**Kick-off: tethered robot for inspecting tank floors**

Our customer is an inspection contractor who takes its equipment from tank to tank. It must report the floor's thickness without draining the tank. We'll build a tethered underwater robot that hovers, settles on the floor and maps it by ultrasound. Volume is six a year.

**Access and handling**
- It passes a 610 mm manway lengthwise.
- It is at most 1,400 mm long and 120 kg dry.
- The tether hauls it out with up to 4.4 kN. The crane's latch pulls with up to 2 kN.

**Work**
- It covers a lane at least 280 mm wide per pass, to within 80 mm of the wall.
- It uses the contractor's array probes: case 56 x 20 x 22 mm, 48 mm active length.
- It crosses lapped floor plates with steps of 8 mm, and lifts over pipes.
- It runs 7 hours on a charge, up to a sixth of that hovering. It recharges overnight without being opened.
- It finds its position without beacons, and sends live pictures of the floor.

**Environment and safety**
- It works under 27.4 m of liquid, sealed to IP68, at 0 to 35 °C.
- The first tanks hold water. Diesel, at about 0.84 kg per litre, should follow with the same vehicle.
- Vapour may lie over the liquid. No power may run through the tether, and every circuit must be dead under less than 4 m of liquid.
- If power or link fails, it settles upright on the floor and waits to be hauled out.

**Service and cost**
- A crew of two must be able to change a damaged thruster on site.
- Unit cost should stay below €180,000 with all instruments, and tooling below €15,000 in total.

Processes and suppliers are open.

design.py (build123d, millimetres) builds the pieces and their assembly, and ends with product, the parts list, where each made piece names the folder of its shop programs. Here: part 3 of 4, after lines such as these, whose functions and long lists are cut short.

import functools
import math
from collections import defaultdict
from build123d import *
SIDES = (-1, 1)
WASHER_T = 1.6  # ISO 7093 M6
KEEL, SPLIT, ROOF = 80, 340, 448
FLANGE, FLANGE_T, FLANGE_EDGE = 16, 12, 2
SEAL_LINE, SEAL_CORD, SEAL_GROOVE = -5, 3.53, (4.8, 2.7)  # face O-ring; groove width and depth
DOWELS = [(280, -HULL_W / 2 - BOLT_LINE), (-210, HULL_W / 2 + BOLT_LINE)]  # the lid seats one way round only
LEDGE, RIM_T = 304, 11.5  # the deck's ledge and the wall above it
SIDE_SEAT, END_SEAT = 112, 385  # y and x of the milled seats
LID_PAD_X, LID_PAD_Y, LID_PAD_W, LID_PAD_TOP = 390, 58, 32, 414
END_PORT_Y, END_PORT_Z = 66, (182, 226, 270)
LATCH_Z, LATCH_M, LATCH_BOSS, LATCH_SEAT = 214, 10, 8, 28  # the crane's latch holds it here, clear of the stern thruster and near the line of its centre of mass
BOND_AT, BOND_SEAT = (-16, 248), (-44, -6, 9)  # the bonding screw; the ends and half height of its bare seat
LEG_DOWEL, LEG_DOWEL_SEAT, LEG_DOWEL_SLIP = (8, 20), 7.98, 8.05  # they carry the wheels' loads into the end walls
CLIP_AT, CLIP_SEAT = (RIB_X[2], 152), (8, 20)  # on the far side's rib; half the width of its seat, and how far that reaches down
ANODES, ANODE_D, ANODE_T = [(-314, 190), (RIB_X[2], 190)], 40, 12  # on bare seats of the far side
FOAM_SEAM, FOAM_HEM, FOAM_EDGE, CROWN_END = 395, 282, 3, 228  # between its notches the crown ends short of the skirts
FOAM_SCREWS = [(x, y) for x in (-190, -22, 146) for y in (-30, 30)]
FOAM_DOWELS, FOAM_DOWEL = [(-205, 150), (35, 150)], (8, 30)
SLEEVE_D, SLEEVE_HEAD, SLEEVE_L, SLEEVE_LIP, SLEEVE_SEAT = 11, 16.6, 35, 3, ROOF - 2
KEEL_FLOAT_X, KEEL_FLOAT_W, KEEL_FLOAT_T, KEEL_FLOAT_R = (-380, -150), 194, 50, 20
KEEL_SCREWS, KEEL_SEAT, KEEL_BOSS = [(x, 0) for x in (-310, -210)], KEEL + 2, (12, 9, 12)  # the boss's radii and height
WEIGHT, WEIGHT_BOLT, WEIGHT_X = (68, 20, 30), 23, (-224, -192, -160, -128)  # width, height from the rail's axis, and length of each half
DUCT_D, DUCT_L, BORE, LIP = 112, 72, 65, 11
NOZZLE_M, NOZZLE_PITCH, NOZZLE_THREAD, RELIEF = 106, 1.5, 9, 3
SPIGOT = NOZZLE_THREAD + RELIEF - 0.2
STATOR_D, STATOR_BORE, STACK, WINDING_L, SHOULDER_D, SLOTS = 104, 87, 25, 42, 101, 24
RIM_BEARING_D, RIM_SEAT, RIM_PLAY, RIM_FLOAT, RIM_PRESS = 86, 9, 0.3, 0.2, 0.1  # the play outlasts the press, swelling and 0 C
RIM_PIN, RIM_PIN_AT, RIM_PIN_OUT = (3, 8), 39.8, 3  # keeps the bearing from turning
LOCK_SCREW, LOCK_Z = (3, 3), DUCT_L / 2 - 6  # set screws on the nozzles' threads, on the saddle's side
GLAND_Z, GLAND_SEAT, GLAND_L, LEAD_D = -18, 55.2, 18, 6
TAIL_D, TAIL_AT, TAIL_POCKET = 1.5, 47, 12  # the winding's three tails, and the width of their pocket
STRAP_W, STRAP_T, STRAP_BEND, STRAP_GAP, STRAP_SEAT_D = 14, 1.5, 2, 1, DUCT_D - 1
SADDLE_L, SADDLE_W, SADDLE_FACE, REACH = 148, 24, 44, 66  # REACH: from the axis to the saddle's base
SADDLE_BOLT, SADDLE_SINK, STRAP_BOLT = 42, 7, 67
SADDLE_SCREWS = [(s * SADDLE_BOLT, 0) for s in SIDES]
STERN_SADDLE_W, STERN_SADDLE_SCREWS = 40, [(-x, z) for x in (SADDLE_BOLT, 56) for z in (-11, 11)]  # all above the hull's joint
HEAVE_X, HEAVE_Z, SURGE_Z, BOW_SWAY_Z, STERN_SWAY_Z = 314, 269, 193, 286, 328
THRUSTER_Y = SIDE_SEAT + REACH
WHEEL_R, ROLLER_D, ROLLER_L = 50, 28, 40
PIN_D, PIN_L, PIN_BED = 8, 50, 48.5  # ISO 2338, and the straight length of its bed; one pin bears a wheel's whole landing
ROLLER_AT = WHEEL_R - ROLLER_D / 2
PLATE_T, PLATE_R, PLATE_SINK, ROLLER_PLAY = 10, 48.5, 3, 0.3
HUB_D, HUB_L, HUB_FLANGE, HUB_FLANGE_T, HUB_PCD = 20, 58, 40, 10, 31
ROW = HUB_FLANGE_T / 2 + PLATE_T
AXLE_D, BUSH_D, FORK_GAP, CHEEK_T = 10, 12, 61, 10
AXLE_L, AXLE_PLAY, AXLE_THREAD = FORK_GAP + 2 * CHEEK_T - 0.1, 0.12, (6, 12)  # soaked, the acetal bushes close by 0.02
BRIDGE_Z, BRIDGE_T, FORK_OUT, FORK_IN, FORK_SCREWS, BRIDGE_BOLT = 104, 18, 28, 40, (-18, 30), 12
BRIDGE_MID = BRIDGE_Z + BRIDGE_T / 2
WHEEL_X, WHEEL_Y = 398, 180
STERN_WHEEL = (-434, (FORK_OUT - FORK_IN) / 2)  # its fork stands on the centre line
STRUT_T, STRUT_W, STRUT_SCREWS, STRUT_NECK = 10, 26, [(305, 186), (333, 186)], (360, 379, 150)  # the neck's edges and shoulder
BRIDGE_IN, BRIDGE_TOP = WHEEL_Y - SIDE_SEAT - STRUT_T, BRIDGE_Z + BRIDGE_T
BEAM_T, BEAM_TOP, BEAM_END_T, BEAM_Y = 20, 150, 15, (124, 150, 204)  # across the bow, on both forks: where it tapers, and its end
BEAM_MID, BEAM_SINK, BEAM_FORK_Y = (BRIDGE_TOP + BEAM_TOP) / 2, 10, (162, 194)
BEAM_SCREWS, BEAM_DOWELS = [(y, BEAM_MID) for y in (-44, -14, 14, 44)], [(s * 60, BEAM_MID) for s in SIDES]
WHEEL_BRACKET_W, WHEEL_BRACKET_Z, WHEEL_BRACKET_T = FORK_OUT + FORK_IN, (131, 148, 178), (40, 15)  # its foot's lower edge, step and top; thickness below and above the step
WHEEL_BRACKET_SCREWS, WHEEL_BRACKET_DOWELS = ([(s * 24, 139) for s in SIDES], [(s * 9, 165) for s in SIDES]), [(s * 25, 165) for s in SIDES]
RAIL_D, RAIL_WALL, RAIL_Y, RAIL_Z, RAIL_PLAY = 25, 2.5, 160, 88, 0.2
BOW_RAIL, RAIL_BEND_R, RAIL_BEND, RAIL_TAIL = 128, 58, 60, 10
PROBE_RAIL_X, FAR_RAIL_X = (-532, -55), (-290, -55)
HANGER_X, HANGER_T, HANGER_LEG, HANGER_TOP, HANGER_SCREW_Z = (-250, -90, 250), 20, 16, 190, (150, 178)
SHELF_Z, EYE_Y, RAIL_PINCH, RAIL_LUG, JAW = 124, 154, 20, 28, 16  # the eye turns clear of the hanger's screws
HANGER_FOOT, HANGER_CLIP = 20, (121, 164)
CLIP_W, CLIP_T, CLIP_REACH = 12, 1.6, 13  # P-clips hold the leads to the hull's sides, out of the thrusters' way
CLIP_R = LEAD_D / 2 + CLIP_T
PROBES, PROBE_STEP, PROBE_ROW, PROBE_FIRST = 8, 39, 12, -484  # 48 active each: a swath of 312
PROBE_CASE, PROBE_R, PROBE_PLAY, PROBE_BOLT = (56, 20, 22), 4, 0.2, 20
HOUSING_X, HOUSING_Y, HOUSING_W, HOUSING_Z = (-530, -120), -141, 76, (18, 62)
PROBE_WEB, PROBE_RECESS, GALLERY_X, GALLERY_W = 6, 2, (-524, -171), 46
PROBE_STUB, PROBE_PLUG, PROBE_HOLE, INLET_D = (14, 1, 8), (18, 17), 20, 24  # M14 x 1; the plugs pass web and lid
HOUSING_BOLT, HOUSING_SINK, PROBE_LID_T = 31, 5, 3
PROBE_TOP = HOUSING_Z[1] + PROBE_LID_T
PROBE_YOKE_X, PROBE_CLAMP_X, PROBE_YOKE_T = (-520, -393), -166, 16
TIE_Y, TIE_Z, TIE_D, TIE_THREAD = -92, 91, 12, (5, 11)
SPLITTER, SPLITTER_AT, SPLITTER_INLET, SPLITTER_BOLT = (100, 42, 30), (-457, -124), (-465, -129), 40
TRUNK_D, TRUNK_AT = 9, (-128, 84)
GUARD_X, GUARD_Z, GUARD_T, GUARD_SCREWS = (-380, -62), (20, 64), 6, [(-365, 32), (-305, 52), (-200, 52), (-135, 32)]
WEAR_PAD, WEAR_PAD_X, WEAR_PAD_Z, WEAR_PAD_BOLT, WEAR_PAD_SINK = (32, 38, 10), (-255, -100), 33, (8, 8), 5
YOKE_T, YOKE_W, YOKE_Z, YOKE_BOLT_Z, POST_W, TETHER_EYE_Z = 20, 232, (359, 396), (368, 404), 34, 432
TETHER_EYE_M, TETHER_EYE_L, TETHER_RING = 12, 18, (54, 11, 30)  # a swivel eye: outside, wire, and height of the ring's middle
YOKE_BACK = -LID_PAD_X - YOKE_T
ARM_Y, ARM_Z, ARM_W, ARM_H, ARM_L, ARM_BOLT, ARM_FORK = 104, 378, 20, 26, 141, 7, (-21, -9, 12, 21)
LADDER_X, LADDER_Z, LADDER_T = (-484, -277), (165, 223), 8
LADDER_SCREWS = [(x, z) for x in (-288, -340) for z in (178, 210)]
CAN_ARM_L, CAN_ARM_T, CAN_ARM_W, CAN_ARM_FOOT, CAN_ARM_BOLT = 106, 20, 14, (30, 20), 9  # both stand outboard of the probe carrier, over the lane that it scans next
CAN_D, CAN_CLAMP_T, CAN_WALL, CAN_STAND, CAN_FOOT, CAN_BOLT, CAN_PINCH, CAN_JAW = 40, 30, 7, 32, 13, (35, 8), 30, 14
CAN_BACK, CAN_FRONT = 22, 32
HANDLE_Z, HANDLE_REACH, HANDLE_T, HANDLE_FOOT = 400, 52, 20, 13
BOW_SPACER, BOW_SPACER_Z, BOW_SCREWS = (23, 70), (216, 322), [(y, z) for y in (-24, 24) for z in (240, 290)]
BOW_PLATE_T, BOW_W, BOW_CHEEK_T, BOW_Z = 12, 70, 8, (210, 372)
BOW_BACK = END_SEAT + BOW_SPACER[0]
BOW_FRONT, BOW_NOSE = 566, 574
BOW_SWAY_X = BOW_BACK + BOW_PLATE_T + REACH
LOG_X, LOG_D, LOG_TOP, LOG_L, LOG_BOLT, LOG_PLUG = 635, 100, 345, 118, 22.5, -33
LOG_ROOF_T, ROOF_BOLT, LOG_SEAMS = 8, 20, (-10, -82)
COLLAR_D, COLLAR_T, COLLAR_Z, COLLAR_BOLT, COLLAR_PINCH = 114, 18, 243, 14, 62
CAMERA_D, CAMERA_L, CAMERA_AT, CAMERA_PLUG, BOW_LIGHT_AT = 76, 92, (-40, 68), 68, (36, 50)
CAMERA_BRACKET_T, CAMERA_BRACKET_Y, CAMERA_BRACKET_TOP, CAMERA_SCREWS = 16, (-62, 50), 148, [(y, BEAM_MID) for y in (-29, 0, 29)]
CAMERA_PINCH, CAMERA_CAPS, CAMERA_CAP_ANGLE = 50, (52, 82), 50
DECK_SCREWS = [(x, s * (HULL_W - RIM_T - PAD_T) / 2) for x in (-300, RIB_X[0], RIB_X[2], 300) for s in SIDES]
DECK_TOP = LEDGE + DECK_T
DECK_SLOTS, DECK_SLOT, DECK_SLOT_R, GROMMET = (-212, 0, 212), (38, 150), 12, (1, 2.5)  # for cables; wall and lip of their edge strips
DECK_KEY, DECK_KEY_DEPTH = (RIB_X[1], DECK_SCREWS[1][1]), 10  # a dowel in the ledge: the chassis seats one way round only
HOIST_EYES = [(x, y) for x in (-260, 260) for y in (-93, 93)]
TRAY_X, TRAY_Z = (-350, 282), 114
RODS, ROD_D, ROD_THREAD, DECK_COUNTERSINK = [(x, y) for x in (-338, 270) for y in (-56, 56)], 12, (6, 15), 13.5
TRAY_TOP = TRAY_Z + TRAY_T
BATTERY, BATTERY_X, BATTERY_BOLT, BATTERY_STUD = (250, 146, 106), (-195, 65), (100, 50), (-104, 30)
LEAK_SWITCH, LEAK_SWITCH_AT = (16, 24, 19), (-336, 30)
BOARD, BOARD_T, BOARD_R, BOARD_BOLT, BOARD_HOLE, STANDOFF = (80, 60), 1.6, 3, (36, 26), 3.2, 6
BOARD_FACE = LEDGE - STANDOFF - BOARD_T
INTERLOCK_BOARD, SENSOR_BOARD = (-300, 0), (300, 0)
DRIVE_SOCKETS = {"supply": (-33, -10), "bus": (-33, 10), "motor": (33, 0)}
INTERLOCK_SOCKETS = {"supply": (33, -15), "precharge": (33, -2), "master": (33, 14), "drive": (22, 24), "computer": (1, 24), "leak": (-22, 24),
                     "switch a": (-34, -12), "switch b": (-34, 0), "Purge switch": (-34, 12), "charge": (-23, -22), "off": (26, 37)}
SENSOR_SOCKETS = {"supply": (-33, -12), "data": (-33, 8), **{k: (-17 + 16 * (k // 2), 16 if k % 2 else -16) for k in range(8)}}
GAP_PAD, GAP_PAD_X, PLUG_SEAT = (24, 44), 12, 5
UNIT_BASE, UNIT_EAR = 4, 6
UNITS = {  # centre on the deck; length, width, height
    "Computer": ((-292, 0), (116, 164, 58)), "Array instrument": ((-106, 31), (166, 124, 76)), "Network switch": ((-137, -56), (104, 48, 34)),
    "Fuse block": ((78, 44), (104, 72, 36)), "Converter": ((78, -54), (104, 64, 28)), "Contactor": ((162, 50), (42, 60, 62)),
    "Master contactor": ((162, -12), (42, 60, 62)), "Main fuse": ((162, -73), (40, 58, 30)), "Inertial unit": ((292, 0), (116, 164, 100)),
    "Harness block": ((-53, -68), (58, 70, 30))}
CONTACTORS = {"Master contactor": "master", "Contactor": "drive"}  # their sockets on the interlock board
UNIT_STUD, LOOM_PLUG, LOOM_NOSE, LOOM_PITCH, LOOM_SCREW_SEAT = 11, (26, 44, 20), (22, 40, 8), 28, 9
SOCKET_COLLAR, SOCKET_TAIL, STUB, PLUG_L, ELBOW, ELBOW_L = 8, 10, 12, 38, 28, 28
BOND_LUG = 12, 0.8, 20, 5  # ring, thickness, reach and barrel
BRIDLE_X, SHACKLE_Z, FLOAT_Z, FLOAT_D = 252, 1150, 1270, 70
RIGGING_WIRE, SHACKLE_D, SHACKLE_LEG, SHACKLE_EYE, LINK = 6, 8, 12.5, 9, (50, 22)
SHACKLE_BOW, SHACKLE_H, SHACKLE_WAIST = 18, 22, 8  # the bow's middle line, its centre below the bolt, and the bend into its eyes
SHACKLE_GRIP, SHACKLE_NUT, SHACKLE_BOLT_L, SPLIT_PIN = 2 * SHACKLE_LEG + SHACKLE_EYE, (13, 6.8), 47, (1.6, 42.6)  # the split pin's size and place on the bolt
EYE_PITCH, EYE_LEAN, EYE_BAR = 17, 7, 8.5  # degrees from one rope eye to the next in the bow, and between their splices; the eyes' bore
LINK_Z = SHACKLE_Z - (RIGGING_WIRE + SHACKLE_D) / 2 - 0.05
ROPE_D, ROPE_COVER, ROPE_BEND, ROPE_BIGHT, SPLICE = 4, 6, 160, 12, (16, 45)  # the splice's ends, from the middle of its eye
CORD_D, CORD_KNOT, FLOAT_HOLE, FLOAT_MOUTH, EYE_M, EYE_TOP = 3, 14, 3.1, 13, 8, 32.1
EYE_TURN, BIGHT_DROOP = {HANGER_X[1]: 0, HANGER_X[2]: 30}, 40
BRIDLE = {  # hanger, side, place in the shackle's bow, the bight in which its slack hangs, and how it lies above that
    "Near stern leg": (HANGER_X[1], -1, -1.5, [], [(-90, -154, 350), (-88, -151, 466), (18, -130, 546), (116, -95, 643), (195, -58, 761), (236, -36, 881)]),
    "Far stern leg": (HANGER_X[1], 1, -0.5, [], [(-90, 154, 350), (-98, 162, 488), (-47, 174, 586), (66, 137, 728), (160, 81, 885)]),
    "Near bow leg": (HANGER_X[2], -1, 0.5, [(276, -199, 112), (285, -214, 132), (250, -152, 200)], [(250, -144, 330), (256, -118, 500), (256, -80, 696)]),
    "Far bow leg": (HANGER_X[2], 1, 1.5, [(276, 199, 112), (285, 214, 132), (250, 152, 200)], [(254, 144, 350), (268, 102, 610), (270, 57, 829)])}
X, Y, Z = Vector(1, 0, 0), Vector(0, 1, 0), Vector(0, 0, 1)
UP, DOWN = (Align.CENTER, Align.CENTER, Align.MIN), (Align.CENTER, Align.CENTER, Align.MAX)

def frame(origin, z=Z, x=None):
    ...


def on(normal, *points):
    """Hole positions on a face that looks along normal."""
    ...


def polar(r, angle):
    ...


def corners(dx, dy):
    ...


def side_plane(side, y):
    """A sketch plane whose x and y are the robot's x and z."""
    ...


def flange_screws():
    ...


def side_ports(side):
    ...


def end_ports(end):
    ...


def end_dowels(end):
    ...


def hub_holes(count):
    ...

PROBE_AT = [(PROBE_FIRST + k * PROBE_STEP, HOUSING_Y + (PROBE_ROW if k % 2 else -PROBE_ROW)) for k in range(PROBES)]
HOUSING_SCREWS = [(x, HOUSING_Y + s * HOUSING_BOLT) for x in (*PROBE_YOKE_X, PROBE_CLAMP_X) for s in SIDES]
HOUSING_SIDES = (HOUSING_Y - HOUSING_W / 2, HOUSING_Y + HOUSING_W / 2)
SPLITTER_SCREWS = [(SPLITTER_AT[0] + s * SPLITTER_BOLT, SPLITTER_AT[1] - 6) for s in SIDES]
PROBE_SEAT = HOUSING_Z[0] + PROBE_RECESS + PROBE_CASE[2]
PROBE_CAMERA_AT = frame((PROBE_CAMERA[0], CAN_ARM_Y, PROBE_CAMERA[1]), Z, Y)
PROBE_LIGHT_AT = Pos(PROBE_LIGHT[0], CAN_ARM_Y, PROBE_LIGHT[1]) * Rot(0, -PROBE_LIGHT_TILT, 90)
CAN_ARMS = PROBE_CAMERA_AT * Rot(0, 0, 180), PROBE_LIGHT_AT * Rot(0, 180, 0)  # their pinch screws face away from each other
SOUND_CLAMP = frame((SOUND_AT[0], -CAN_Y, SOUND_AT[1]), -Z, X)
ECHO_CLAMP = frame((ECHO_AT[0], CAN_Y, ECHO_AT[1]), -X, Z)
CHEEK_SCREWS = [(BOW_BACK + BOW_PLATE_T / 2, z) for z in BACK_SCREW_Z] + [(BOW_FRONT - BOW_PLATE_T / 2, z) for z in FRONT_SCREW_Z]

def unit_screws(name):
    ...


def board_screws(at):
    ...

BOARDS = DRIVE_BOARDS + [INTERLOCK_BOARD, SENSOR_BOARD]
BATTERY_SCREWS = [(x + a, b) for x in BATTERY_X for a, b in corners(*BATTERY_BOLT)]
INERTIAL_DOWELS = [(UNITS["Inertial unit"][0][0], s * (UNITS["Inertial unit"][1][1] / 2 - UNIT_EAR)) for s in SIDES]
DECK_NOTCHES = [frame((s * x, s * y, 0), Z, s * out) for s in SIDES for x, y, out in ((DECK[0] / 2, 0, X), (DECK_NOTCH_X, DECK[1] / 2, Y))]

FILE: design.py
def rope_eye(bar):
    """A spliced eye round a bar along z; the rope leaves along x."""
    radius, apart = (bar + ROPE_D) / 2 + 0.03, ROPE_D / 2 + 0.05
    lean = math.degrees(math.asin(radius / math.hypot(SPLICE[0], apart)) - math.atan2(apart, SPLICE[0]))
    with BuildPart() as eye:
        with BuildLine() as line:
            bend = CenterArc((0, 0), radius, 90 - lean, 180 + 2 * lean)
            first = Line((SPLICE[0], apart), bend @ 0)
            Line(bend @ 1, (SPLICE[0], -apart))
        with BuildSketch(Plane(first @ 0, x_dir=Z, z_dir=first % 0)):
            Circle(ROPE_D / 2)
        sweep(path=line.wire())
        for x, width in ((SPLICE[0] - 1, 2 * ROPE_D + 1.2), (SPLICE[1] + 1, ROPE_D + 1)):
            with BuildSketch(Plane.YZ.offset(x)):
                SlotOverall(width, ROPE_D + 0.2)
        loft()
    return eye.part


def lifting_eye(x, side):
    return Pos(x, side * EYE_Y, SHELF_Z) * Rot(0, 0, -side * EYE_TURN[x])


def bridle_line(name):
    """The places of a leg's two eyes, and the line of its covered length."""
    x, side, slot, bight, middle = BRIDLE[name]
    low = lifting_eye(x, side) * frame(Z * EYE_TOP, X, Vector(0, *polar(1, 90 - side * (90 + BIGHT_DROOP))) if bight else Z)
    bar = Pos(BRIDLE_X, 0, SHACKLE_Z - SHACKLE_H) * Rot(0, -slot * EYE_PITCH, 0) * Pos(0, 0, -SHACKLE_BOW)
    high = bar * Rot(0, slot * (EYE_PITCH - EYE_LEAN), 0) * frame((0, 0, 0), X, Vector(0, *polar(1, side * 10 - 90)))
    points = [spot(low, SPLICE[1]), *bight, *middle, spot(high, 3 * SPLICE[1]), spot(high, SPLICE[1])]
    with BuildLine() as line:
        FilletPolyline(*points, radius=[ROPE_BIGHT] * len(bight) + [ROPE_BEND] * (len(middle) + 1))
    return low, high, line.wire()


def make_bridle_leg(name):
    """Rope in its chafe cover, with a spliced eye at each end, as it lies."""
    low, high, line = bridle_line(name)
    eyes = [low * rope_eye(EYE_M), high * rope_eye(EYE_BAR)]
    with BuildPart() as leg:
        with BuildSketch(Plane(line @ 0, z_dir=line % 0)):
            Circle(ROPE_COVER / 2)
        sweep(path=line)
        add(eyes)
    return leg.part


def make_float_cord():
    """A loop through the float, with an eye round the link; z = 0 is the float's middle."""
    reach = FLOAT_D / 2 + 5
    bar, neck = Z * (LINK_Z + LINK[0] - FLOAT_Z), ((RIGGING_WIRE + CORD_D) / 2 + 0.2, 14)
    with BuildPart() as cord:
        with BuildLine(Plane.YZ) as line:
            FilletPolyline((-2, bar.Z + neck[1]), (-reach, -14), (-reach, 0), (reach, 0), (reach, -14), (2, bar.Z + neck[1]), radius=4.8)
        with BuildSketch(Plane(line.line @ 0, z_dir=line.line % 0)):
            Circle(CORD_D / 2)
        sweep()
        with Locations(frame(bar, Y, X)):
            Torus(neck[0], CORD_D / 2)
        with Locations(bar + Z * neck[0]):
            Cylinder(CORD_D / 2 - 0.3, neck[1] - neck[0], align=UP)
        with on(X, bar + Z * neck[1]):
            Sphere(CORD_KNOT / 2)
    return cord.part


def make_float():
    with BuildPart() as ball:
        Sphere(FLOAT_D / 2)
        Cylinder(FLOAT_HOLE / 2, FLOAT_D, rotation=(90, 0, 0), mode=Mode.SUBTRACT)
        for s in SIDES:
            with on(s * Y, (0, s * FLOAT_D / 2, 0)):
                Cone(FLOAT_HOLE / 2, FLOAT_MOUTH / 2, FLOAT_MOUTH, align=DOWN, mode=Mode.SUBTRACT)
    return ball.part

# ---------------------------------------------------------------- layout: each copy's place, and its step in the order of assembly
places, order, joins, joints, drives, cables = defaultdict(list), [], [], [], [], []
bodies, wheels, terminals, lifting_eyes = {"frame": []}, [], {}, {}


def xyz(v):
    return [round(c, 3) + 0.0 for c in Vector(v)]


def spot(place, x=0, y=0, z=0):
    return (place * Pos(x, y, z)).position


def heading(place, way=Z):
    return spot(place, *way) - place.position


def fit(steps, name, *where, way=Z, travel=40):
    """Places copies of a piece, each of which comes in from its own `way`; gives their names."""
    names, by_way = [], defaultdict(list)
    for place in where:
        places[name].append(place)
        names.append(f"{name}-{len(places[name])}")
        by_way[tuple(xyz(heading(place, way)))].append(names[-1])
    steps += [{"put": group, "from": list(direction), "travel": travel} for direction, group in by_way.items()]
    return names if len(names) > 1 else names[0]


def screw(steps, m, length, place, normal, *points):
    """Screws whose heads bear at the given points of a placed piece; all go in with threadlocker."""
    return fit(steps, f"Screw M{m}x{length}", *[place * frame(p, normal) for p in points], travel=length + 5)


def bring(steps, name, group, way, travel):
    """Puts in what was built aside."""
    order.append({"group": name, "steps": group})
    steps.append({"put": ["@" + name], "from": xyz(way), "travel": travel})


def tie(name, place, *ends):
    rope = fit([], name, place)
    order.append({"put": [rope], "in_place": "tied"})
    joins.extend([rope, end, "linked"] for end in ends)


def hinge(name, parent, place, copies):
    bodies[name] = copies
    joints.append({"name": name, "type": "hinge", "on": parent, "moves": name, "at": xyz(place.position), "axis": xyz(heading(place))})


def plug(name, place, elbow=False):
    """The plug of a cable's kind, on the stub at that place."""
    straight, angled = CONNECTORS.get(name.removesuffix(" port"), SENSOR_CONNECTOR)[1:]
    fit(order, angled if elbow else straight, place, travel=STUB + 5)
    terminals[name] = (spot(place, ELBOW_L, 0, ELBOW), heading(place, X)) if elbow else (spot(place, z=PLUG_L), heading(place))


HERE = Location()
THRUSTERS = {
    "near bow heave": frame((HEAVE_X, -THRUSTER_Y, HEAVE_Z), Z, X), "near stern heave": frame((-HEAVE_X, -THRUSTER_Y, HEAVE_Z), Z, X),
    "far bow heave": frame((HEAVE_X, THRUSTER_Y, HEAVE_Z), Z, -X), "far stern heave": frame((-HEAVE_X, THRUSTER_Y, HEAVE_Z), Z, -X),
    "near surge": frame((0, -THRUSTER_Y, SURGE_Z), X, -Z), "far surge": frame((0, THRUSTER_Y, SURGE_Z), -X, -Z),
    "bow sway": frame((BOW_SWAY_X, 0, BOW_SWAY_Z), Y, -Z), "stern sway": frame((YOKE_BACK - REACH, 0, STERN_SWAY_Z), -Y, -Z)}
SIDE_PORTS = dict(zip(("near stern heave", "probe camera", "probe light", "near surge", "far bow heave", "array", "bow light", "far surge", "Purge valve", "Relief valve"),
                      side_ports(-1) + side_ports(1)))
PORTS = SIDE_PORTS | dict(zip(("sound", "log", "bow sway", "near bow heave", "bow camera", "echo",
                               "Depth sensor", "Purge switch", "charge", "far stern heave", "tether", "stern sway", "switch a", "switch b"), end_ports(1) + end_ports(-1)))
FITTINGS = {"switch a": "Pressure switch", "switch b": "Pressure switch"} | {name: name for name in PORTS if name[0].isupper()}
SENSOR_CONNECTOR = "Sensor socket", "Sensor plug", "Sensor elbow plug"  # socket, straight plug, angled plug
CONNECTORS = dict.fromkeys(THRUSTERS, ("Bulkhead socket", "Cable plug", "Elbow plug")) | {
    "tether": ("Fibre socket", "Fibre plug", None), "array": ("Array socket", None, "Array plug"), "charge": ("Charge socket", "Socket cap", None)}
LOOM_PLACES = [Pos(*UNITS["Harness block"][0], DECK_TOP + UNITS["Harness block"][1][2]) * Pos(s * LOOM_PITCH / 2, 0, 0) for s in SIDES]
BONDING = frame((-END_SEAT, *BOND_AT), -X, -Y)
CLIPS = [frame((HANGER_X[1] + s * HANGER_T / 2, -HANGER_CLIP[0], HANGER_CLIP[1]), s * X, -Y) for s in (1, -1)] + [frame((CLIP_AT[0], SIDE_SEAT, CLIP_AT[1]), Y, -Z)]
BOARD_PLACES = [frame((x, y, LEDGE - STANDOFF), -Z, X if x > 0 or (x, y) == INTERLOCK_BOARD else -X) for x, y in BOARDS]
BATTERY_PLACES = [frame((x, 0, TRAY_TOP), Z, s * X) for s, x in zip(SIDES, BATTERY_X)]
DRIVE_OF = dict(zip(("far stern heave", "near stern heave", "near surge", "stern sway", "bow sway", "far surge", "near bow heave", "far bow heave"),
                    [BOARD_PLACES[k] for k in (1, 0, 2, 3, 4, 5, 6, 7)]))


def lay_hull():
    hull = fit(order, "Lower hull", HERE)
    joins.extend([pin, hull, "press"] for pin in fit(order, "Dowel", *[Pos(*p, SPLIT - 10) for p in DOWELS], Pos(*DECK_KEY, LEDGE - DECK_KEY_DEPTH)))
    joins.extend([pin, hull, "press"] for pin in fit(order, "Leg dowel", *[seat * Pos(0, 0, -LEG_DOWEL[1] / 2) for end in SIDES for seat in end_dowels(end)]))
    for name, port in PORTS.items():
        fit(order, "Array seal" if name == "array" else "Port seal", port * Pos(0, 0, 0.575))
        fit(order, FITTINGS.get(name) or CONNECTORS.get(name, SENSOR_CONNECTOR)[0], port, travel=SOCKET_TAIL + 8)
    fit(order, "Latch eye", frame((-END_SEAT, 0, LATCH_Z), -X, Z), travel=22)
    fit(order, "Bonding lug", BONDING)
    screw(order, 6, 10, BONDING, Z, (0, 0, BOND_LUG[1]))
    fit(order, "Anode", *[frame((x, SIDE_SEAT, z), Y) for x, z in ANODES])
    screw(order, 6, 20, HERE, Y, *[(x, SIDE_SEAT + ANODE_T, z) for x, z in ANODES])
    lay_chassis()
    fit(order, "Hull seal", Pos(0, 0, SPLIT - SEAL_GROOVE[1] + SEAL_CORD / 2))
    fit(order, "Hull lid", HERE, travel=120)
    screw(order, 6, 20, HERE, Z, *[(*p, SPLIT + FLANGE_T) for p in flange_screws()])
    handle = frame((LID_PAD_X, 0, HANDLE_Z), X, Y)
    fit(order, "Handle", handle)
    screw(order, 8, 25, handle, Z, *[(s * LID_PAD_Y, 0, HANDLE_FOOT) for s in SIDES])


def lay_chassis():
    steps, tray = [], []
    deck = fit(steps, "Deck", Pos(0, 0, LEDGE))
    strips = fit([], "Grommet strip", *[Pos(x, 0, LEDGE) for x in DECK_SLOTS])
    steps.append({"put": strips, "in_place": "threaded"})  # pushed onto the edges
    joins.extend([strip, deck, "glue"] for strip in fit(steps, "Notch strip", *[Pos(0, 0, LEDGE) * notch for notch in DECK_NOTCHES], way=X))
    fit(steps, "Countersunk screw", *[frame((*p, LEDGE), -Z) for p in HOIST_EYES], travel=22)
    fit(steps, "Hoisting eye", *[Pos(*p, DECK_TOP) for p in HOIST_EYES], travel=15)
    fit(steps, "Standoff", *[frame((*p, LEDGE), -Z) for at in BOARDS for p in board_screws(at)], travel=12)
    pads = fit(steps, "Gap pad", *[place * Pos(GAP_PAD_X, 0, -STANDOFF) for place in BOARD_PLACES[:8]])
    joins.extend([pad, deck, "glue"] for pad in pads)
    fit(steps, "Drive board", *BOARD_PLACES[:8])
    fit(steps, "Interlock board", BOARD_PLACES[8])
    fit(steps, "Sensor board", BOARD_PLACES[9])
    screw(steps, 3, 5, HERE, -Z, *[(*p, BOARD_FACE) for at in BOARDS for p in board_screws(at)])
    fit(steps, "Tray rod", *[Pos(*p, TRAY_TOP) for p in RODS], way=-Z)
    fit(steps, "Countersunk screw", *[Pos(*p, DECK_TOP) for p in RODS], travel=22)
    fit(tray, "Battery tray", Pos(0, 0, TRAY_Z))
    fit(tray, "Battery module", *BATTERY_PLACES)
    fit(tray, "Washer", *[frame((*p, TRAY_Z), -Z) for p in BATTERY_SCREWS], travel=10)
    screw(tray, 6, 12, HERE, -Z, *[(*p, TRAY_Z - WASHER_T) for p in BATTERY_SCREWS])
    fit(tray, "Leak switch", Pos(*LEAK_SWITCH_AT, TRAY_Z), way=-Z)
    screw(tray, 4, 10, HERE, Z, (*LEAK_SWITCH_AT, TRAY_TOP))
    bring(steps, "battery tray", tray, -Z, 160)
    screw(steps, 6, 16, HERE, -Z, *[(*p, TRAY_Z) for p in RODS])
    joins.extend([pin, deck, "press"] for pin in fit(steps, "Deck dowel", *[Pos(*p, LEDGE) for p in INERTIAL_DOWELS]))
    for name, (at, _) in UNITS.items():
        fit(steps, name, Pos(*at, DECK_TOP))
        screw(steps, 4, 10, HERE, Z, *[(*p, DECK_TOP + UNIT_BASE) for p in unit_screws(name)])
    bring(order, "chassis", steps, Z, SPLIT - KEEL)
    screw(order, 5, 16, HERE, Z, *[(*p, DECK_TOP) for p in DECK_SCREWS])
    for name, place in zip(("Stern loom plug", "Bow loom plug"), LOOM_PLACES):  # the hull's two looms have hung over the flange until now
        fit(order, name, place)
        screw(order, 4, 25, place, Z, (0, 0, LOOM_SCREW_SEAT))


def lay_thruster(name, saddle="Saddle", screws=SADDLE_SCREWS, length=25):
    place, steps, rotor = THRUSTERS[name], [], []
    fit(order, saddle, place, way=-Y)
    screw(order, 6, length, place, -Y, *[(x, SADDLE_FACE + SADDLE_SINK, z) for x, z in screws])
    duct, stack, windings = fit(steps, "Duct", place), fit([], "Stator stack", place), fit([], "Stator windings", place)
    steps.append({"put": [stack, windings], "from": xyz(heading(place)), "travel": DUCT_L})
    fit(steps, "Lead gland", place * frame((GLAND_SEAT, 0, GLAND_Z), X), travel=10)
    sleeve, magnets = fit(rotor, "Rotor sleeve", place), fit(rotor, "Magnet ring", place, travel=DUCT_L)
    collar, propeller = fit(rotor, "Thrust ring", place * Pos(0, 0, STACK / 2)), fit(rotor, "Propeller", place, travel=DUCT_L)
    for s, end in zip(SIDES, ("first", "second")):
        mouth, nozzle = place * frame((0, 0, s * DUCT_L / 2), s * Z, X), []
        ring, shoulder = fit(nozzle, "Nozzle", mouth), mouth * Pos(0, 0, RIM_SEAT - SPIGOT)
        joins.append([fit(nozzle, "Bearing pin", shoulder * Pos(RIM_PIN_AT, 0, -RIM_PIN_OUT), way=-Z), ring, "press"])
        joins.append([ring, fit(nozzle, "Rim bearing", shoulder, way=-Z), "press"])
        if s > 0:
            bring(steps, f"{name} rotor", rotor, heading(place), 90)
        bring(steps, f"{name} {end} nozzle", nozzle, heading(mouth), 20)
    fit(steps, "Set screw", *[place * frame((0, NOZZLE_M / 2 + LOCK_SCREW[1], s * LOCK_Z), Y) for s in SIDES], travel=8)
    bring(order, f"{name} thruster", steps, heading(place, -Y), 40)
    strap = fit(order, "Strap", place, way=-Y, travel=110)
    screw(order, 5, 16, place, -Y, *[(s * STRAP_BOLT, SADDLE_FACE - STRAP_GAP - STRAP_T, 0) for s in SIDES])
    joins.extend([[stack, duct, "glue"], [magnets, sleeve, "glue"], [collar, sleeve, "glue"], [propeller, sleeve, "glue"], [strap, duct, "clamp"]])
    hinge(name, "frame", place, [sleeve, magnets, collar, propeller])
    # About 32 N of thrust at the rated torque, along the axis for a positive turn.
    drives.append({"joint": name, "by": [stack, magnets], "rated": 0.68, "peak": 1.4, "speed": 3600 * 6})
    terminals[name] = (spot(place, GLAND_SEAT + GLAND_L, 0, GLAND_Z), heading(place, X))
    for y in (-TAIL_D, 0, TAIL_D):  # the tails are drawn out through the open port, and spliced to the lead in the gland's potting
        lead(TAIL_D, spot(place, TAIL_AT, y, -STACK / 2), spot(place, TAIL_AT, y, GLAND_Z), spot(place, GLAND_SEAT + 5, y, GLAND_Z))
    lead(LEAD_D, spot(place, GLAND_SEAT + 5, 0, GLAND_Z), terminals[name][0])


def lay_wheel(name, x, y, inward, head, place):
    """An omniwheel between two cheeks on the piece that heads its fork, built aside; gives the steps."""
    axle, wheel, fork, rollers = frame((x, y, WHEEL_R), inward * X, inward * Y), [], [], []
    hub = fit(wheel, "Wheel hub", axle)
    bushes = fit(wheel, "Wheel bush", *[axle * frame((0, 0, s * HUB_L / 2), s * Z) for s in SIDES], travel=15)
    joins.extend([bush, hub, "press"] for bush in bushes)
    turning = [hub, *bushes]
    for row in (axle * Rot(0, 0, 45) * Pos(0, 0, ROW), axle * Rot(180, 0, 0) * Pos(0, 0, ROW)):
        turning.append(fit(wheel, "Wheel plate", row))
        for k in range(4):
            seat, pair = row * Rot(0, 0, 90 * k) * frame((ROLLER_AT, 0, 0), Y), []
            rollers.append((f"{name} roller {len(rollers) + 1}", seat, [fit(pair, "Wheel roller", seat)]))
            turning.append(fit(pair, "Roller pin", seat * Pos(0, 0, -PIN_L / 2), travel=PIN_L))
            bring(wheel, rollers[-1][0], pair, heading(row), 30)
        turning.append(fit(wheel, "Wheel plate", row * Rot(180, 0, 0), way=-Z))
        turning += screw(wheel, 4, 25, row, Z, *[(*p, PLATE_T - PLATE_SINK) for p in hub_holes(4)])
    hinge(name, "frame", axle, turning)
    for roller, seat, copies in rollers:
        hinge(roller, name, seat, copies)
    wheels.append([name, *[copies[0] for _, _, copies in rollers]])
    fit(fork, head, place)
    for s in SIDES:
        outside = s * (FORK_GAP / 2 + CHEEK_T)
        if s > 0:
            fit(fork, "Wheel axle", axle * Pos(0, 0, -AXLE_L / 2), travel=90)
            bring(fork, name, wheel, heading(axle), 90)
        fit(fork, "Fork cheek", axle * Pos(0, 0, outside - CHEEK_T * (s > 0)), way=s * Z)
        screw(fork, 5, 20, axle, s * Z, *[(a, BRIDGE_MID - WHEEL_R, outside) for a in FORK_SCREWS])
    fit(fork, "Washer", *[axle * frame((0, 0, s * (FORK_GAP / 2 + CHEEK_T)), s * Z) for s in SIDES], travel=10)
    for s in SIDES:
        screw(fork, 6, 12, axle, s * Z, (0, 0, s * (FORK_GAP / 2 + CHEEK_T + WASHER_T)))
    return fork


def on_rail(x, side):
    return frame((x, side * RAIL_Y, RAIL_Z), side * X, side * Y)


def lay_rail(name, place, length):
    """A tube with a plug bonded into each end."""
    steps, ends = [], [frame((0, 0, 0), -X), frame((length, 0, 0), X)]
    if name == "Bow rail":
        ends = [frame((0, 0, 0), X), Pos(-BOW_RAIL, 0, RAIL_BEND_R) * Rot(0, RAIL_BEND, 0) * frame((-RAIL_TAIL, 0, -RAIL_BEND_R), -X)]
    rail = fit(steps, name, place)
    joins.extend([plug, rail, "glue"] for plug in fit(steps, "Rail plug", *[place * end for end in ends], travel=15))
    bring(order, rail + " with plugs", steps, -X, length + 10)
    return rail


def bolt_hangers(side, names, rail, stations):
    for x, name in zip(stations, names):
        screw(order, 6, 25, HERE, side * Y, *[(x, side * (SIDE_SEAT + HANGER_LEG), z) for z in HANGER_SCREW_Z])
        screw(order, 6, 30, on_rail(x, side), Y, (RAIL_PINCH, JAW, 0))
        joins.append([name, rail, "clamp"])
        if x != HANGER_X[0]:
            lifting_eyes[x, side] = fit(order, "Lifting eye", lifting_eye(x, side), travel=18)


def lay_undercarriage():
    beam = Plane.YZ.offset(END_SEAT).location
    fit(order, "Wheel beam", beam)
    screw(order, 6, 20, beam, Z, *[(*p, BEAM_T - BEAM_SINK) for p in BEAM_SCREWS])
    for side, name in zip(SIDES, ("near wheel", "far wheel")):
        bridge = frame((WHEEL_X, side * WHEEL_Y, BRIDGE_MID), Z, -side * Y)
        fork = lay_wheel(name, WHEEL_X, side * WHEEL_Y, -side, "Fork bridge", bridge)
        fit(fork, "Wheel strut", side_plane(side, SIDE_SEAT + STRUT_T / 2).location, way=side * Z)
        screw(fork, 6, 20, bridge, X, *[(BRIDGE_IN + STRUT_T, s * BRIDGE_BOLT, 0) for s in SIDES])
        bring(order, name + " fork", fork, side * Y, 100)
        screw(order, 6, 25, HERE, Z, *[(WHEEL_X, side * y, BRIDGE_TOP + BEAM_END_T) for y in BEAM_FORK_Y])
        screw(order, 6, 20, HERE, side * Y, *[(x, side * (SIDE_SEAT + STRUT_T), z) for x, z in STRUT_SCREWS])
        hanger = fit(order, "Rail hanger", on_rail(HANGER_X[2], side), way=X)
        rail = lay_rail("Bow rail", Pos(WHEEL_X - FORK_GAP / 2 - 0.5, side * RAIL_Y, RAIL_Z), BOW_RAIL)
        bolt_hangers(side, [hanger], rail, HANGER_X[2:])
    bring(order, "stern wheel fork", lay_wheel("stern wheel", *STERN_WHEEL, 1, "Wheel bracket", frame((-END_SEAT, 0, 0), -Y, X)), -X, 40)
    for points, thick in zip(WHEEL_BRACKET_SCREWS, WHEEL_BRACKET_T):
        screw(order, 6, thick + 10, HERE, -X, *[(-END_SEAT - thick, y, z) for y, z in points])
    hangers = fit(order, "Rail hanger", *[on_rail(x, 1) for x in HANGER_X[:2]], way=X)
    rail = lay_rail("Far rail", Pos(FAR_RAIL_X[0], RAIL_Y, RAIL_Z), FAR_RAIL_X[1] - FAR_RAIL_X[0])
    bolt_hangers(1, hangers, rail, HANGER_X[:2])
    for x in WEIGHT_X:
        place = on_rail(x, 1)
        joins.extend([half, rail, "clamp"] for half in (fit(order, "Trim cap", place, way=Y), fit(order, "Trim weight", place * Rot(0, 0, 180), way=Y)))
        screw(order, 6, 35, place, Y, *[(s * WEIGHT_BOLT, WEIGHT[1], 0) for s in SIDES])


def lay_keel_float():
    steps = []
    block = fit(steps, "Keel float", Pos(0, 0, KEEL - KEEL_FLOAT_T))
    joins.extend([sleeve, block, "glue"] for sleeve in fit(steps, "Foam sleeve", *[frame((*p, KEEL_SEAT), -Z) for p in KEEL_SCREWS], travel=60))
    bring(order, "keel float", steps, -Z, 20)
    screw(order, 6, 45, HERE, -Z, *[(*p, KEEL_SEAT - SLEEVE_L) for p in KEEL_SCREWS])


def lay_probe_carrier():
    steps, lid = [], []
    fit(steps, "Probe housing", HERE)
    fit(steps, "Array probe", *[Pos(*p, PROBE_SEAT) for p in PROBE_AT], way=-Z)
    screw(steps, 3, 12, HERE, Z, *[(x + s * PROBE_BOLT, y, PROBE_SEAT + PROBE_WEB) for x, y in PROBE_AT for s in SIDES])
    fit(steps, "Probe plug", *[Pos(*p, PROBE_SEAT) for p in PROBE_AT])
    fit(lid, "Probe lid", Pos(0, 0, HOUSING_Z[1]))
    fit(lid, "Splitter", Pos(*SPLITTER_AT, PROBE_TOP))
    screw(lid, 4, 10, HERE, -Z, *[(*p, HOUSING_Z[1]) for p in SPLITTER_SCREWS])
    bring(steps, "probe lid", lid, Z, 20)
    grips = [*fit(steps, "Probe yoke", *[on_rail(x, -1) for x in PROBE_YOKE_X], way=Y), fit(steps, "Probe clamp", on_rail(PROBE_CLAMP_X, -1), way=Y)]
    screw(steps, 5, 50, HERE, -Z, *[(*p, HOUSING_Z[0] + HOUSING_SINK) for p in HOUSING_SCREWS])
    fit(steps, "Tie bar", frame((PROBE_YOKE_X[0] + PROBE_YOKE_T / 2, TIE_Y, TIE_Z), X, Z), way=X)
    for s, x in zip(SIDES, PROBE_YOKE_X):
        screw(steps, 5, 25, HERE, s * X, (x + s * PROBE_YOKE_T / 2, TIE_Y, TIE_Z))
    guard = side_plane(-1, -HOUSING_SIDES[0]).location
    fit(steps, "Probe guard", guard)
    screw(steps, 5, 16, guard, Z, *[(*p, GUARD_T) for p in GUARD_SCREWS])
    for x in WEAR_PAD_X:
        pad = guard * Pos(x, WEAR_PAD_Z, GUARD_T)
        fit(steps, "Wear pad", pad)
        screw(steps, 4, 10, pad, Z, *[(s * WEAR_PAD_BOLT[0], WEAR_PAD_BOLT[1], WEAR_PAD[2] - WEAR_PAD_SINK) for s in SIDES])
    hangers = fit(order, "Rail hanger", *[on_rail(x, -1) for x in HANGER_X[:2]], way=X)
    bring(order, "probe carrier", steps, -Y, 100)
    rail = lay_rail("Probe rail", Pos(PROBE_RAIL_X[0], -RAIL_Y, RAIL_Z), PROBE_RAIL_X[1] - PROBE_RAIL_X[0])
    bolt_hangers(-1, hangers, rail, HANGER_X[:2])
    for x, grip in zip((*PROBE_YOKE_X, PROBE_CLAMP_X), grips):
        screw(order, 6, 35, on_rail(x, -1), Y, (RAIL_PINCH + 1, JAW + 2, 0))
        joins.append([grip, rail, "clamp"])


def clamp_can(steps, clamp, name, place, way):
    """A sensor in its clamp, which then goes onto its plate."""
    pair = []
    joins.append([fit(pair, "Can clamp", clamp), fit(pair, name, place, way=way, travel=80), "clamp"])
    screw(pair, 5, 25, clamp, Y, (CAN_PINCH, CAN_JAW, 0))
    bring(steps, name.lower() + " in its clamp", pair, heading(clamp, Y), 60)
    screw(steps, 5, 20, clamp, Y, *[(-CAN_BOLT[0], CAN_FOOT - CAN_STAND, s * CAN_BOLT[1]) for s in SIDES])


def lay_stern():
    steps, yoke = [], Plane.YZ.offset(YOKE_BACK).location
    fit(steps, "Stern yoke", yoke)
    for side, name in zip(SIDES, ("near wall roller", "far wall roller")):
        arm = frame((YOKE_BACK, side * ARM_Y, ARM_Z), Y, -X)
        fit(steps, "Roller arm", arm, way=X)
        screw(steps, 5, 30, yoke, Z, *[(side * ARM_Y, ARM_Z + s * ARM_BOLT, YOKE_T) for s in SIDES])
        middle = arm * frame((ARM_L, (ARM_FORK[1] + ARM_FORK[2]) / 2, 0), Y, X)
        hinge(name, "frame", middle, [fit(steps, "Wall roller", middle, way=X)])
        fit(steps, "Shoulder screw", arm * frame((ARM_L, ARM_FORK[1], 0), Y), travel=45)
    fit(steps, "Tether eye", frame((YOKE_BACK, 0, TETHER_EYE_Z), -X, Z), travel=22)
    bring(order, "stern yoke", steps, -X, 40)
    screw(order, 8, 35, yoke, -Z, *[(s * LID_PAD_Y, z, 0) for s in SIDES for z in YOKE_BOLT_Z])
    lay_thruster("stern sway", "Stern saddle", STERN_SADDLE_SCREWS, 30)
    steps, ladder = [], side_plane(-1, SIDE_SEAT).location
    fit(steps, "Camera ladder", ladder)
    for name, place, arm in zip(("Probe camera", "Light"), (PROBE_CAMERA_AT, PROBE_LIGHT_AT), CAN_ARMS):
        joins.append([fit(steps, "Can arm", arm, way=X), fit(steps, name, place, travel=80), "clamp"])
        screw(steps, 5, 20, arm, -X, *[(-CAN_ARM_L - LADDER_T, s * CAN_ARM_BOLT, 0) for s in SIDES])
        screw(steps, 5, 25, arm, Y, (CAN_PINCH, CAN_JAW, 0))
    bring(order, "camera ladder", steps, -Y, 40)
    screw(order, 6, 18, ladder, Z, *[(*p, LADDER_T) for p in LADDER_SCREWS])
    plug("probe camera", PROBE_CAMERA_AT * Pos(0, 0, CAN_BACK), True)
    plug("probe light", PROBE_LIGHT_AT * Pos(0, 0, CAN_BACK), True)


def lay_bow():
    steps, bracket = [], Plane.YZ.offset(END_SEAT + BEAM_T + CAMERA_BRACKET_T / 2).location
    camera, light = frame((END_SEAT + 3, *CAMERA_AT), X, Z), frame((END_SEAT + CAMERA_BRACKET_T / 2, *BOW_LIGHT_AT), -X, Y)
    holder = fit(steps, "Camera bracket", bracket)
    joins.extend([holder, can, "clamp"] for can in (fit(steps, "Bow camera", camera), fit(steps, "Light", light, way=-Z, travel=50)))
    screw(steps, 5, 25, bracket, -Y, (CAMERA_AT[0] - CAMERA_PINCH, CAMERA_AT[1] - CAN_JAW, 0), (BOW_LIGHT_AT[0] + CAN_PINCH, BOW_LIGHT_AT[1] - CAN_JAW, 0))
    bring(order, "bow camera bracket", steps, X, 60)
    screw(order, 6, 30, bracket, Z, *[(*p, CAMERA_BRACKET_T / 2) for p in CAMERA_SCREWS])
    plug("bow camera", camera * frame((CAMERA_D / 2 + 2, 0, CAMERA_PLUG), X, Z), True)
    plug("bow light", light * Pos(0, 0, CAN_BACK), True)
    fit(order, "Bow spacer", Plane.YZ.offset(END_SEAT).location)
    fit(order, "Bow back plate", Plane.YZ.offset(BOW_BACK).location)
    screw(order, 6, 45, HERE, X, *[(BOW_BACK + BOW_PLATE_T, y, z) for y, z in BOW_SCREWS])
    lay_thruster("bow sway")
    steps, log = [], Pos(LOG_X, 0, LOG_TOP)
    fit(steps, "Bow front plate", Plane.YZ.offset(BOW_FRONT - BOW_PLATE_T).location)
    collar = fit(steps, "Log collar", Pos(LOG_X, 0, COLLAR_Z), way=X)
    screw(steps, 5, 25, HERE, -X, *[(BOW_FRONT - BOW_PLATE_T, s * COLLAR_BOLT, COLLAR_Z) for s in SIDES])
    joins.append([collar, fit(steps, "Velocity log", log), "clamp"])
    fit(steps, "Log roof", log)
    screw(steps, 5, 20, HERE, Z, *[(BOW_FRONT - BOW_PLATE_T / 2, s * ROOF_BOLT, LOG_TOP + LOG_ROOF_T) for s in SIDES])
    screw(steps, 5, 16, log, Z, *[(*p, LOG_ROOF_T) for p in corners(LOG_BOLT, LOG_BOLT)])
    screw(steps, 5, 25, HERE, X, (LOG_X + CAN_JAW, COLLAR_PINCH + 1, COLLAR_Z))
    for s in SIDES:
        fit(order, "Bow cheek", side_plane(s, (BOW_W + BOW_CHEEK_T) / 2).location, way=-s * Z)
        screw(order, 5, 20, HERE, s * Y, *[(x, s * (BOW_W / 2 + BOW_CHEEK_T), z) for x, z in CHEEK_SCREWS[:3]])
    bring(order, "velocity log", steps, X, 40)
    for s in SIDES:
        screw(order, 5, 20, HERE, s * Y, *[(x, s * (BOW_W / 2 + BOW_CHEEK_T), z) for x, z in CHEEK_SCREWS[3:]])
    sound = Pos(SOUND_CLAMP.position)
    clamp_can(order, SOUND_CLAMP, "Sound speed sensor", sound, -Z)
    clamp_can(order, ECHO_CLAMP, "Echo sounder", ECHO_CLAMP, -Z)
    plug("log", log * Pos(LOG_PLUG, 0, 12))
    plug("sound", sound * Pos(0, 0, 28))
    plug("echo", ECHO_CLAMP * Pos(0, 0, 42) * Rot(0, 0, 180), True)


def lay_foam_and_rigging():
    steps = []
    crown = fit(steps, "Foam crown", HERE)
    for s, name in zip(SIDES, ("Near skirt", "Far skirt")):
        pins = fit(steps, "Foam dowel", *[Pos(x, s * y, FOAM_SEAM - FOAM_DOWEL[1] / 2) for x, y in FOAM_DOWELS], way=-Z)
        joins.extend([copy, crown, "glue"] for copy in (*pins, fit(steps, name, HERE, way=-Z)))
    joins.extend([sleeve, crown, "glue"] for sleeve in fit(steps, "Foam sleeve", *[Pos(*p, SLEEVE_SEAT) for p in FOAM_SCREWS], travel=60))
    bring(order, "foam", steps, Z, 200)
    screw(order, 6, 45, HERE, Z, *[(*p, SLEEVE_SEAT + SLEEVE_L) for p in FOAM_SCREWS])
    steps = []
    head = Pos(BRIDLE_X, 0, SHACKLE_Z) * frame((SHACKLE_GRIP / 2, 0, 0), X, Z)
    shackle, link = fit(steps, "Shackle", Pos(BRIDLE_X, 0, SHACKLE_Z)), fit(steps, "Long link", Pos(BRIDLE_X, 0, LINK_Z))
    joins.append([link, fit(steps, "Shackle pin", head, travel=SHACKLE_BOLT_L + 5), "linked"])
    fit(steps, "Shackle nut", head * frame((0, 0, -SHACKLE_GRIP), -Z), travel=20)
    steps.append({"put": [fit([], "Split pin", head * Pos(0, 0, -SPLIT_PIN[1]))], "in_place": "opened"})
    bring(order, "bridle head", steps, Z, 40)
    for name, (x, side, *_) in BRIDLE.items():
        tie(name, HERE, lifting_eyes[x, side], shackle)
    ball = Pos(BRIDLE_X, 0, FLOAT_Z)
    tie("Float cord", ball, link, fit(order, "Float", ball))

# ---------------------------------------------------------------- cables
def cable(d, finish, points):
    cables.append({"d": d, "finish": finish, "through": [["frame", xyz(p), xyz(way.normalized())] for p, way in points]})


def lead(d, *corners_, finish="black rubber", bend=5):
    """A cable laid through corners, which it rounds with up to `bend` diameters' radius."""
    c = [Vector(p) for p in corners_]
    runs = [b - a for a, b in zip(c, c[1:])]
    needs = [0, *[math.tan(math.radians(u.get_angle(v)) / 2) for u, v in zip(runs, runs[1:])], 0]
    points = [(c[0], runs[0])]
    for k in range(1, len(c) - 1):
        radius = min(bend * d, *[(runs[j].length - 1) / (needs[j] + needs[j + 1] + 1e-9) for j in (k - 1, k)])
        if radius * needs[k] > 0.5:
            points += [(c[k] - runs[k - 1].normalized() * radius * needs[k], runs[k - 1]), (c[k] + runs[k].normalized() * radius * needs[k], runs[k])]
    cable(d, finish, points + [(c[-1], runs[-1])])


def loop(d, finish, start, middle, end):
    """A cable that hangs free, from one (point, way out) through the middle points to another."""
    c = [Vector(p) for p in (start[0], *middle, end[0])]
    ways = [(b - a).normalized() + (e - b).normalized() for a, b, e in zip(c, c[1:], c[2:])]
    cable(d, finish, list(zip(c, [start[1], *ways, -end[1]])))


def band(d, a, b, along, radius):
    """A tie round two cables that run side by side through a and b, or round one."""
    a, b, along = Vector(a), Vector(b), Vector(along).normalized()
    side = along.cross(b - a if a != b else Y).normalized()
    out = side.cross(along)
    points = [(b - side * radius, out), (b + out * radius, side), (b + side * radius, -out), (a + side * radius, -out), (a - out * radius, -side), (a - side * radius, out)]
    cable(d, "black plastic", points + points[:1] if a != b else points[:3] + points[4:])


def lay_outer_cables():
    for name, port in PORTS.items():
        if name not in FITTINGS:
            plug(name + " port", port * Pos(0, 0, SOCKET_COLLAR) * Rot(0, 0, 180 * (name == "echo")), name in SIDE_PORTS or name == "echo")
    near, gland, elbow, green = -THRUSTER_Y, HEAVE_Z + GLAND_Z, -SIDE_SEAT - SOCKET_COLLAR - ELBOW, "#8fd43c rubber"

    def under(name, z):
        return (*xyz(terminals[name + " port"][0])[:2], z)

    def ahead(name, x):
        return (x, *xyz(terminals[name + " port"][0])[1:])

    # The surge leads are cut to length, and clipped inboard of their thrusters' mouths
    fit(order, "Cable clip", *CLIPS, travel=15)
    for clip in CLIPS:
        order.append({"put": [screw([], 6, 10, clip, Z, (0, 0, CLIP_T))], "path": [xyz(heading(clip) * 20), [0, math.copysign(160, clip.position.Y), 0]]})
    fore, aft, far = (spot(clip, CLIP_REACH, 0, CLIP_R) for clip in CLIPS)
    runs = {"near bow heave": [(418, near, gland), (428, -114, 170), (450, -60, 156), (478, 20, 156), ahead("near bow heave", 478)],
            "far stern heave": [(-420, -near, gland), (-476, 116, 195), ahead("far stern heave", -476)],
            "near stern heave": [(-218, near, gland), (-228, near, 190), (-278, -184, 138), (-228, -168, 126), under("near stern heave", 204)],
            "far bow heave": [(218, -near, gland), (218, 190, 160), under("far bow heave", 160)],
            "near surge": [(GLAND_Z, near, 98), (-34, fore.Y, 98), fore - Z * 64, fore + Z * 24, fore + (8, 0, 70), aft + (-8, 0, 70), aft + Z * 24, aft - Z * 38, under("near surge", 126)],
            "far surge": [(-GLAND_Z, -near, 98), (30, 130, 98), far - X * 36, far + X * 30, under("far surge", far.Z)],
            "bow sway": [(BOW_SWAY_X, GLAND_Z, 190), ahead("bow sway", 466)], "stern sway": [(YOKE_BACK - REACH, -GLAND_Z, 235), ahead("stern sway", YOKE_BACK - REACH)],
            "probe camera": [terminals["probe camera"][0] + Y * 30, (-380, -138, 228), (-378, -125, 156), (-290, -125, 156), (-262, -145, 140), (-180, -140, 128), under("probe camera", 170)],
            "probe light": [terminals["probe light"][0] + Y * 38, (-434, -135, 228), (-432, -135, 152), (-290, -135, 152), (-255, -155, 140), under("probe light", 140)],
            "echo": [(460, 75, 350), under("echo", 318)], "bow camera": [(512, -40, 136), (512, 66, 160), ahead("bow camera", 484)],
            "bow light": [(343, 100, 50), (200, 112, 66), (188, 130, 120), under("bow light", 156)]}
    for name, corners_ in runs.items():
        lead(LEAD_D, terminals[name][0], *corners_, terminals[name + " port"][0], bend=7, finish=green if name == "bow camera" else "black rubber")
    for d, (a, b), shares in ((18, runs["near bow heave"][:2], (0.2, 0.8)), (26, runs["near stern heave"][-2:], (0.38, 0.85))):  # a moulded splice, and a chafe wrap
        lead(d, *[Vector(a) + (Vector(b) - Vector(a)) * share for share in shares])
    trunk = [Vector(p) for p in ((-368, *TRUNK_AT), (-335, -132, 120), (-275, -204, 106), (-94, -212, 102), (36, -198, 110), (46, -150, 62), (100, -elbow - 10, 62))]
    lead(TRUNK_D, (SPLITTER_AT[0] + SPLITTER[0] / 2, *TRUNK_AT), *trunk, (160, -elbow - 6, 110), under("array", 170), terminals["array port"][0], finish="grey rubber")
    for a, b in (trunk[2:4], trunk[3:5]):
        band(1.6, (a + b) / 2, (a + b) / 2, b - a, TRUNK_D / 2 + 0.6)
    lane, rim = PROBE_SEAT + PROBE_PLUG[1] - 5, PROBE_PLUG[0] / 2
    for k, (x, y) in enumerate(PROBE_AT):  # the splitter's leads run between the two rows of plugs
        way = [(x - rim, y)] if k else [(x, y + rim), (x, SPLITTER_INLET[1])]
        way += [(x - 16, y), (x - 16 - PROBE_ROW, HOUSING_Y), (SPLITTER_INLET[0] + PROBE_ROW, HOUSING_Y)] if k > 1 else []
        lead(2.5, *[(*p, lane) for p in (*way, SPLITTER_INLET)], (*SPLITTER_INLET, PROBE_TOP))
    log = [(474, -46, 194), (520, -66, 218), (541, -74, 275), (530, -76, 347), (511, -78, 416), (510, -72, 458), (532, -60, 490), (577, -37, 504), (609, -15, 478), (604, -3, 428)]
    sound = [(480, -70, 182), (528, -78, 214), (545, -83, 275), (533, -87, 351), (511, -87, 416), (509, -86, 464), (540, -82, 497), (579, -78, 477), (596, -75, 423)]
    for name, middle in (("log", log), ("sound", sound)):
        loop(9, green, terminals[name + " port"], middle, terminals[name])
    for k in (2, 4):
        band(1.6, log[k], sound[k], Vector(log[k + 1]) - Vector(log[k - 1]), 5.1)
    # The tether rises from the stern eye: strop, grip, and the free tether beside its hauling line
    x, ring = YOKE_BACK - 16, Vector(YOKE_BACK - TETHER_RING[2], 0, TETHER_EYE_Z + (TETHER_RING[0] - TETHER_RING[1]) / 2)
    band(3, ring + Z * 1.8, ring + Z * 1.8, X, 9)
    lead(9, ring + Z * 9, (x, 0, 570), finish="black rubber")
    lead(16, (x, 0, 566), (x, 0, 633), finish=green)
    lead(14, (x, 0, 633), (x, 0, 1049), finish="black rubber")
    lead(6, (x, 0, 1049), (x, 0, 1390), finish=green)
    tether = [(x - 17, 0, 1200), (x - 2, 0, 1049), (x, 0, 640), (-460, -10, 552), (-541, -30, 512), (-633, -55, 473), (-697, -70, 414), (-703, -80, 346), (-658, -95, 266),
              (-556, -112, 208), (-526, -113, 150), (-506, -100, 116), (-500, -66, 113), (-514, -42, 136), (-522, -44, 182), (-500, -56, 214), (-462, -65, 226)]
    loop(6.35, green, ((x - 24, 0, 1390), -Z), tether, terminals["tether port"])
    barrel = spot(BONDING, BOND_LUG[2], 0, BOND_LUG[3] / 2)  # the bonding lead, to the tether's armour
    lead(3, barrel, barrel - Y * 11, barrel - Y * 11 - X * 40, tether[-1], finish=green)


def lay_inner_cables():
    def board(place, at, lane, seat=PLUG_SEAT):
        p = spot(place, *at, BOARD_T + seat)
        return [p, (p.X, p.Y, lane)]

    def unit(name, end, y, z, out=20, lane=None):
        (x, _), (length, _, _) = UNITS[name]
        x += end * (length / 2 - 2 * (name in CONTACTORS))
        return [(x, y, DECK_TOP + z), (x + end * out, y, DECK_TOP + z)] + ([(x + end * out, y, lane)] if lane else [])

    def stud(name, side, z=400):
        (x, y), (_, _, height) = UNITS[name]
        x += 44 * (name == "Fuse block")
        return [(x, y + side * UNIT_STUD, DECK_TOP + height), (x, y + side * UNIT_STUD, z)]

    def riser(name, lane):
        """From a port up the wall, through the deck's notch, and inward over the unit at that end."""
        tail, p = spot(PORTS[name], z=-SOCKET_TAIL), spot(PORTS[name], z=-SOCKET_TAIL - (13 if name in SIDE_PORTS else 17))
        if name in SIDE_PORTS:
            return [tail, p, (p.X, p.Y, lane)]
        slant = (0.2 * abs(p.Y) + (END_PORT_Z[-1] - p.Z) / 9) / (LEDGE - p.Z)  # inward, so that they lie side by side in the notch
        y = p.Y - math.copysign(slant * (lane - p.Z), p.Y)
        return [tail, p, (p.X, y, lane), (0.92 * p.X, y, lane), (0.6 * p.X, y / 4 - 66, lane)]

    def pole(end, side, lane=262):
        p = spot(BATTERY_PLACES[end > 0], BATTERY_STUD[0], end * side * BATTERY_STUD[1], BATTERY[2] + 12)
        return [p, (p.X, p.Y, lane)]

    def wire(d, a, b, *between, finish="black rubber"):
        lead(d, *a, *between, *b[::-1], finish=finish)

    red, blue, interlock, sensors = "red rubber", "blue rubber", BOARD_PLACES[8], BOARD_PLACES[9]
    wire(7, pole(1, 1), pole(-1, 1), finish=red)
    wire(7, pole(1, -1), stud("Main fuse", 1, 370), (DECK_SLOTS[2], -62, 262), (DECK_SLOTS[2], -62, 370), finish=red)
    wire(7, stud("Main fuse", -1), stud("Master contactor", -1), finish=red)
    wire(7, stud("Master contactor", 1, 404), stud("Contactor", 1, 404), finish=red)
    wire(6, stud("Contactor", -1, 392), stud("Fuse block", 1, 392), finish=red)
    wire(4, stud("Master contactor", 1, 388), stud("Fuse block", -1, 388), finish=red)
    wire(7, pole(-1, -1), unit("Fuse block", -1, 30, 28, 28, 262))
    wire(5, unit("Fuse block", -1, 62, 24, 24), unit("Converter", -1, -54, 16, 24), finish=red)
    for k, place in enumerate(DRIVE_OF.values()):
        wire(5, unit("Fuse block", -1, 28 + 5 * (k % 4) - 3 * (k // 4), 10 + 8 * (k // 4), 18 + 16 * (k // 4), 240 + 3 * k), board(place, DRIVE_SOCKETS["supply"], 240 + 3 * k), finish=red)
    chain = [BOARD_PLACES[k] for k in (0, 2, 4, 6, 7, 5, 3, 1)]
    wire(3, unit("Computer", 1, -50, 14, lane=270), board(chain[0], DRIVE_SOCKETS["bus"], 270), finish=blue)
    for a, b in zip(chain, chain[1:]):
        wire(3, board(a, DRIVE_SOCKETS["bus"], 272), board(b, DRIVE_SOCKETS["bus"], 272), finish=blue)
    for k, (name, end, y) in enumerate((("Computer", 1, -36), ("Array instrument", -1, 56), ("Network switch", -1, -54), ("Inertial unit", -1, -20))):
        wire(4, unit("Converter", -1, -42 + 2 * k, 8 + 4 * k, 15 + 5 * k, 248 + 5 * k), unit(name, end, y, 14, lane=248 + 5 * k), finish=red)
    wire(4, unit("Converter", -1, -36, 12, 38, 244), board(sensors, SENSOR_SOCKETS["supply"], 244), finish=red)
    wire(5, board(sensors, SENSOR_SOCKETS["data"], 266), unit("Computer", 1, 10, 14, lane=266), finish=blue)
    wire(4, unit("Inertial unit", -1, 0, 20, lane=260), unit("Computer", 1, -4, 14, lane=260), finish=blue)
    wire(4, unit("Computer", 1, -24, 26), unit("Network switch", -1, -58, 26, 16), finish=blue)
    wire(4, unit("Array instrument", -1, 0, 50), unit("Network switch", -1, -64, 22), finish=blue)
    wire(3, unit("Main fuse", 1, -66, 10, 24, 250), board(interlock, INTERLOCK_SOCKETS["supply"], 250), finish=red)
    wire(3, unit("Fuse block", -1, 58, 8, 16, 256), board(interlock, INTERLOCK_SOCKETS["supply"], 256))
    wire(3, unit("Fuse block", -1, 52, 8, 16, 259), board(interlock, INTERLOCK_SOCKETS["precharge"], 259), finish=red)
    for name, socket in CONTACTORS.items():
        wire(3, unit(name, 1, UNITS[name][0][1], 12, 24, 254), board(interlock, INTERLOCK_SOCKETS[socket], 254))
    wire(4, unit("Computer", 1, 40, 14, lane=268), board(interlock, INTERLOCK_SOCKETS["computer"], 268), finish=blue)
    wire(3, unit("Computer", 1, -12, 30, lane=273), board(interlock, INTERLOCK_SOCKETS["off"], 273), finish=blue)
    (x, y), z = LEAK_SWITCH_AT, TRAY_Z - 7
    wire(3, [(x - LEAK_SWITCH[0] / 2, y, z), (TRAY_X[0] - 4, y, z), (TRAY_X[0] - 4, y, 250)], board(interlock, INTERLOCK_SOCKETS["leak"], 250))

    # Each port's lead ends in the stern's or the bow's loom plug, on top of the deck; the chassis is wired on from the harness block
    served = {name: (place, DRIVE_SOCKETS["motor"], 12) for name, place in DRIVE_OF.items()}
    served |= {name: (sensors, SENSOR_SOCKETS[k], PLUG_SEAT) for k, name in enumerate(("probe light", "probe camera", "Depth sensor", "bow light", "bow camera", "sound", "echo", "log"))}
    served |= {name: (interlock, at, PLUG_SEAT) for name, at in INTERLOCK_SOCKETS.items() if name in PORTS}
    for end, place, lane in zip(SIDES, LOOM_PLACES, (384, 417)):
        for k, name in enumerate(name for name in served if PORTS[name].position.X * end > 0):
            contact = spot(place, 8 * SIDES[k % 2], 7 * (k // 2 - 2.5), LOOM_PLUG[2])
            wire(4, riser(name, lane), [contact, (contact.X, contact.Y, lane)], finish="black rubber" if name in DRIVE_OF else blue)
    for k, (name, (place, at, seat)) in enumerate(served.items()):
        lane = 242 + 1.5 * k
        wire(4, unit("Harness block", 1, -66 + 4.5 * (k % 5), 9 + 5 * (k // 5), 14 + 5 * (k // 5), lane), board(place, at, lane, seat), finish="black rubber" if name in DRIVE_OF else blue)
    wire(3, riser("tether", 376)[:-1], unit("Network switch", -1, -48, 8), (DECK_SLOTS[0], -48, 376), finish="yellow rubber")
    tail = spot(PORTS["array"], z=-SOCKET_TAIL)
    wire(5, [tail, tail - Y * 16, tail - Y * 16 + Z * 22, (tail.X, tail.Y - 11, LEDGE), (tail.X, tail.Y - 11, DECK_TOP + 58)], unit("Array instrument", 1, 70, 58, 40), finish="grey rubber")


def lay_out():
    lay_hull()
    lay_undercarriage()
    lay_keel_float()
    lay_probe_carrier()
    lay_stern()
    lay_bow()
    for name in list(THRUSTERS)[:6]:
        lay_thruster(name)
    lay_outer_cables()
    lay_foam_and_rigging()
    lay_inner_cables()
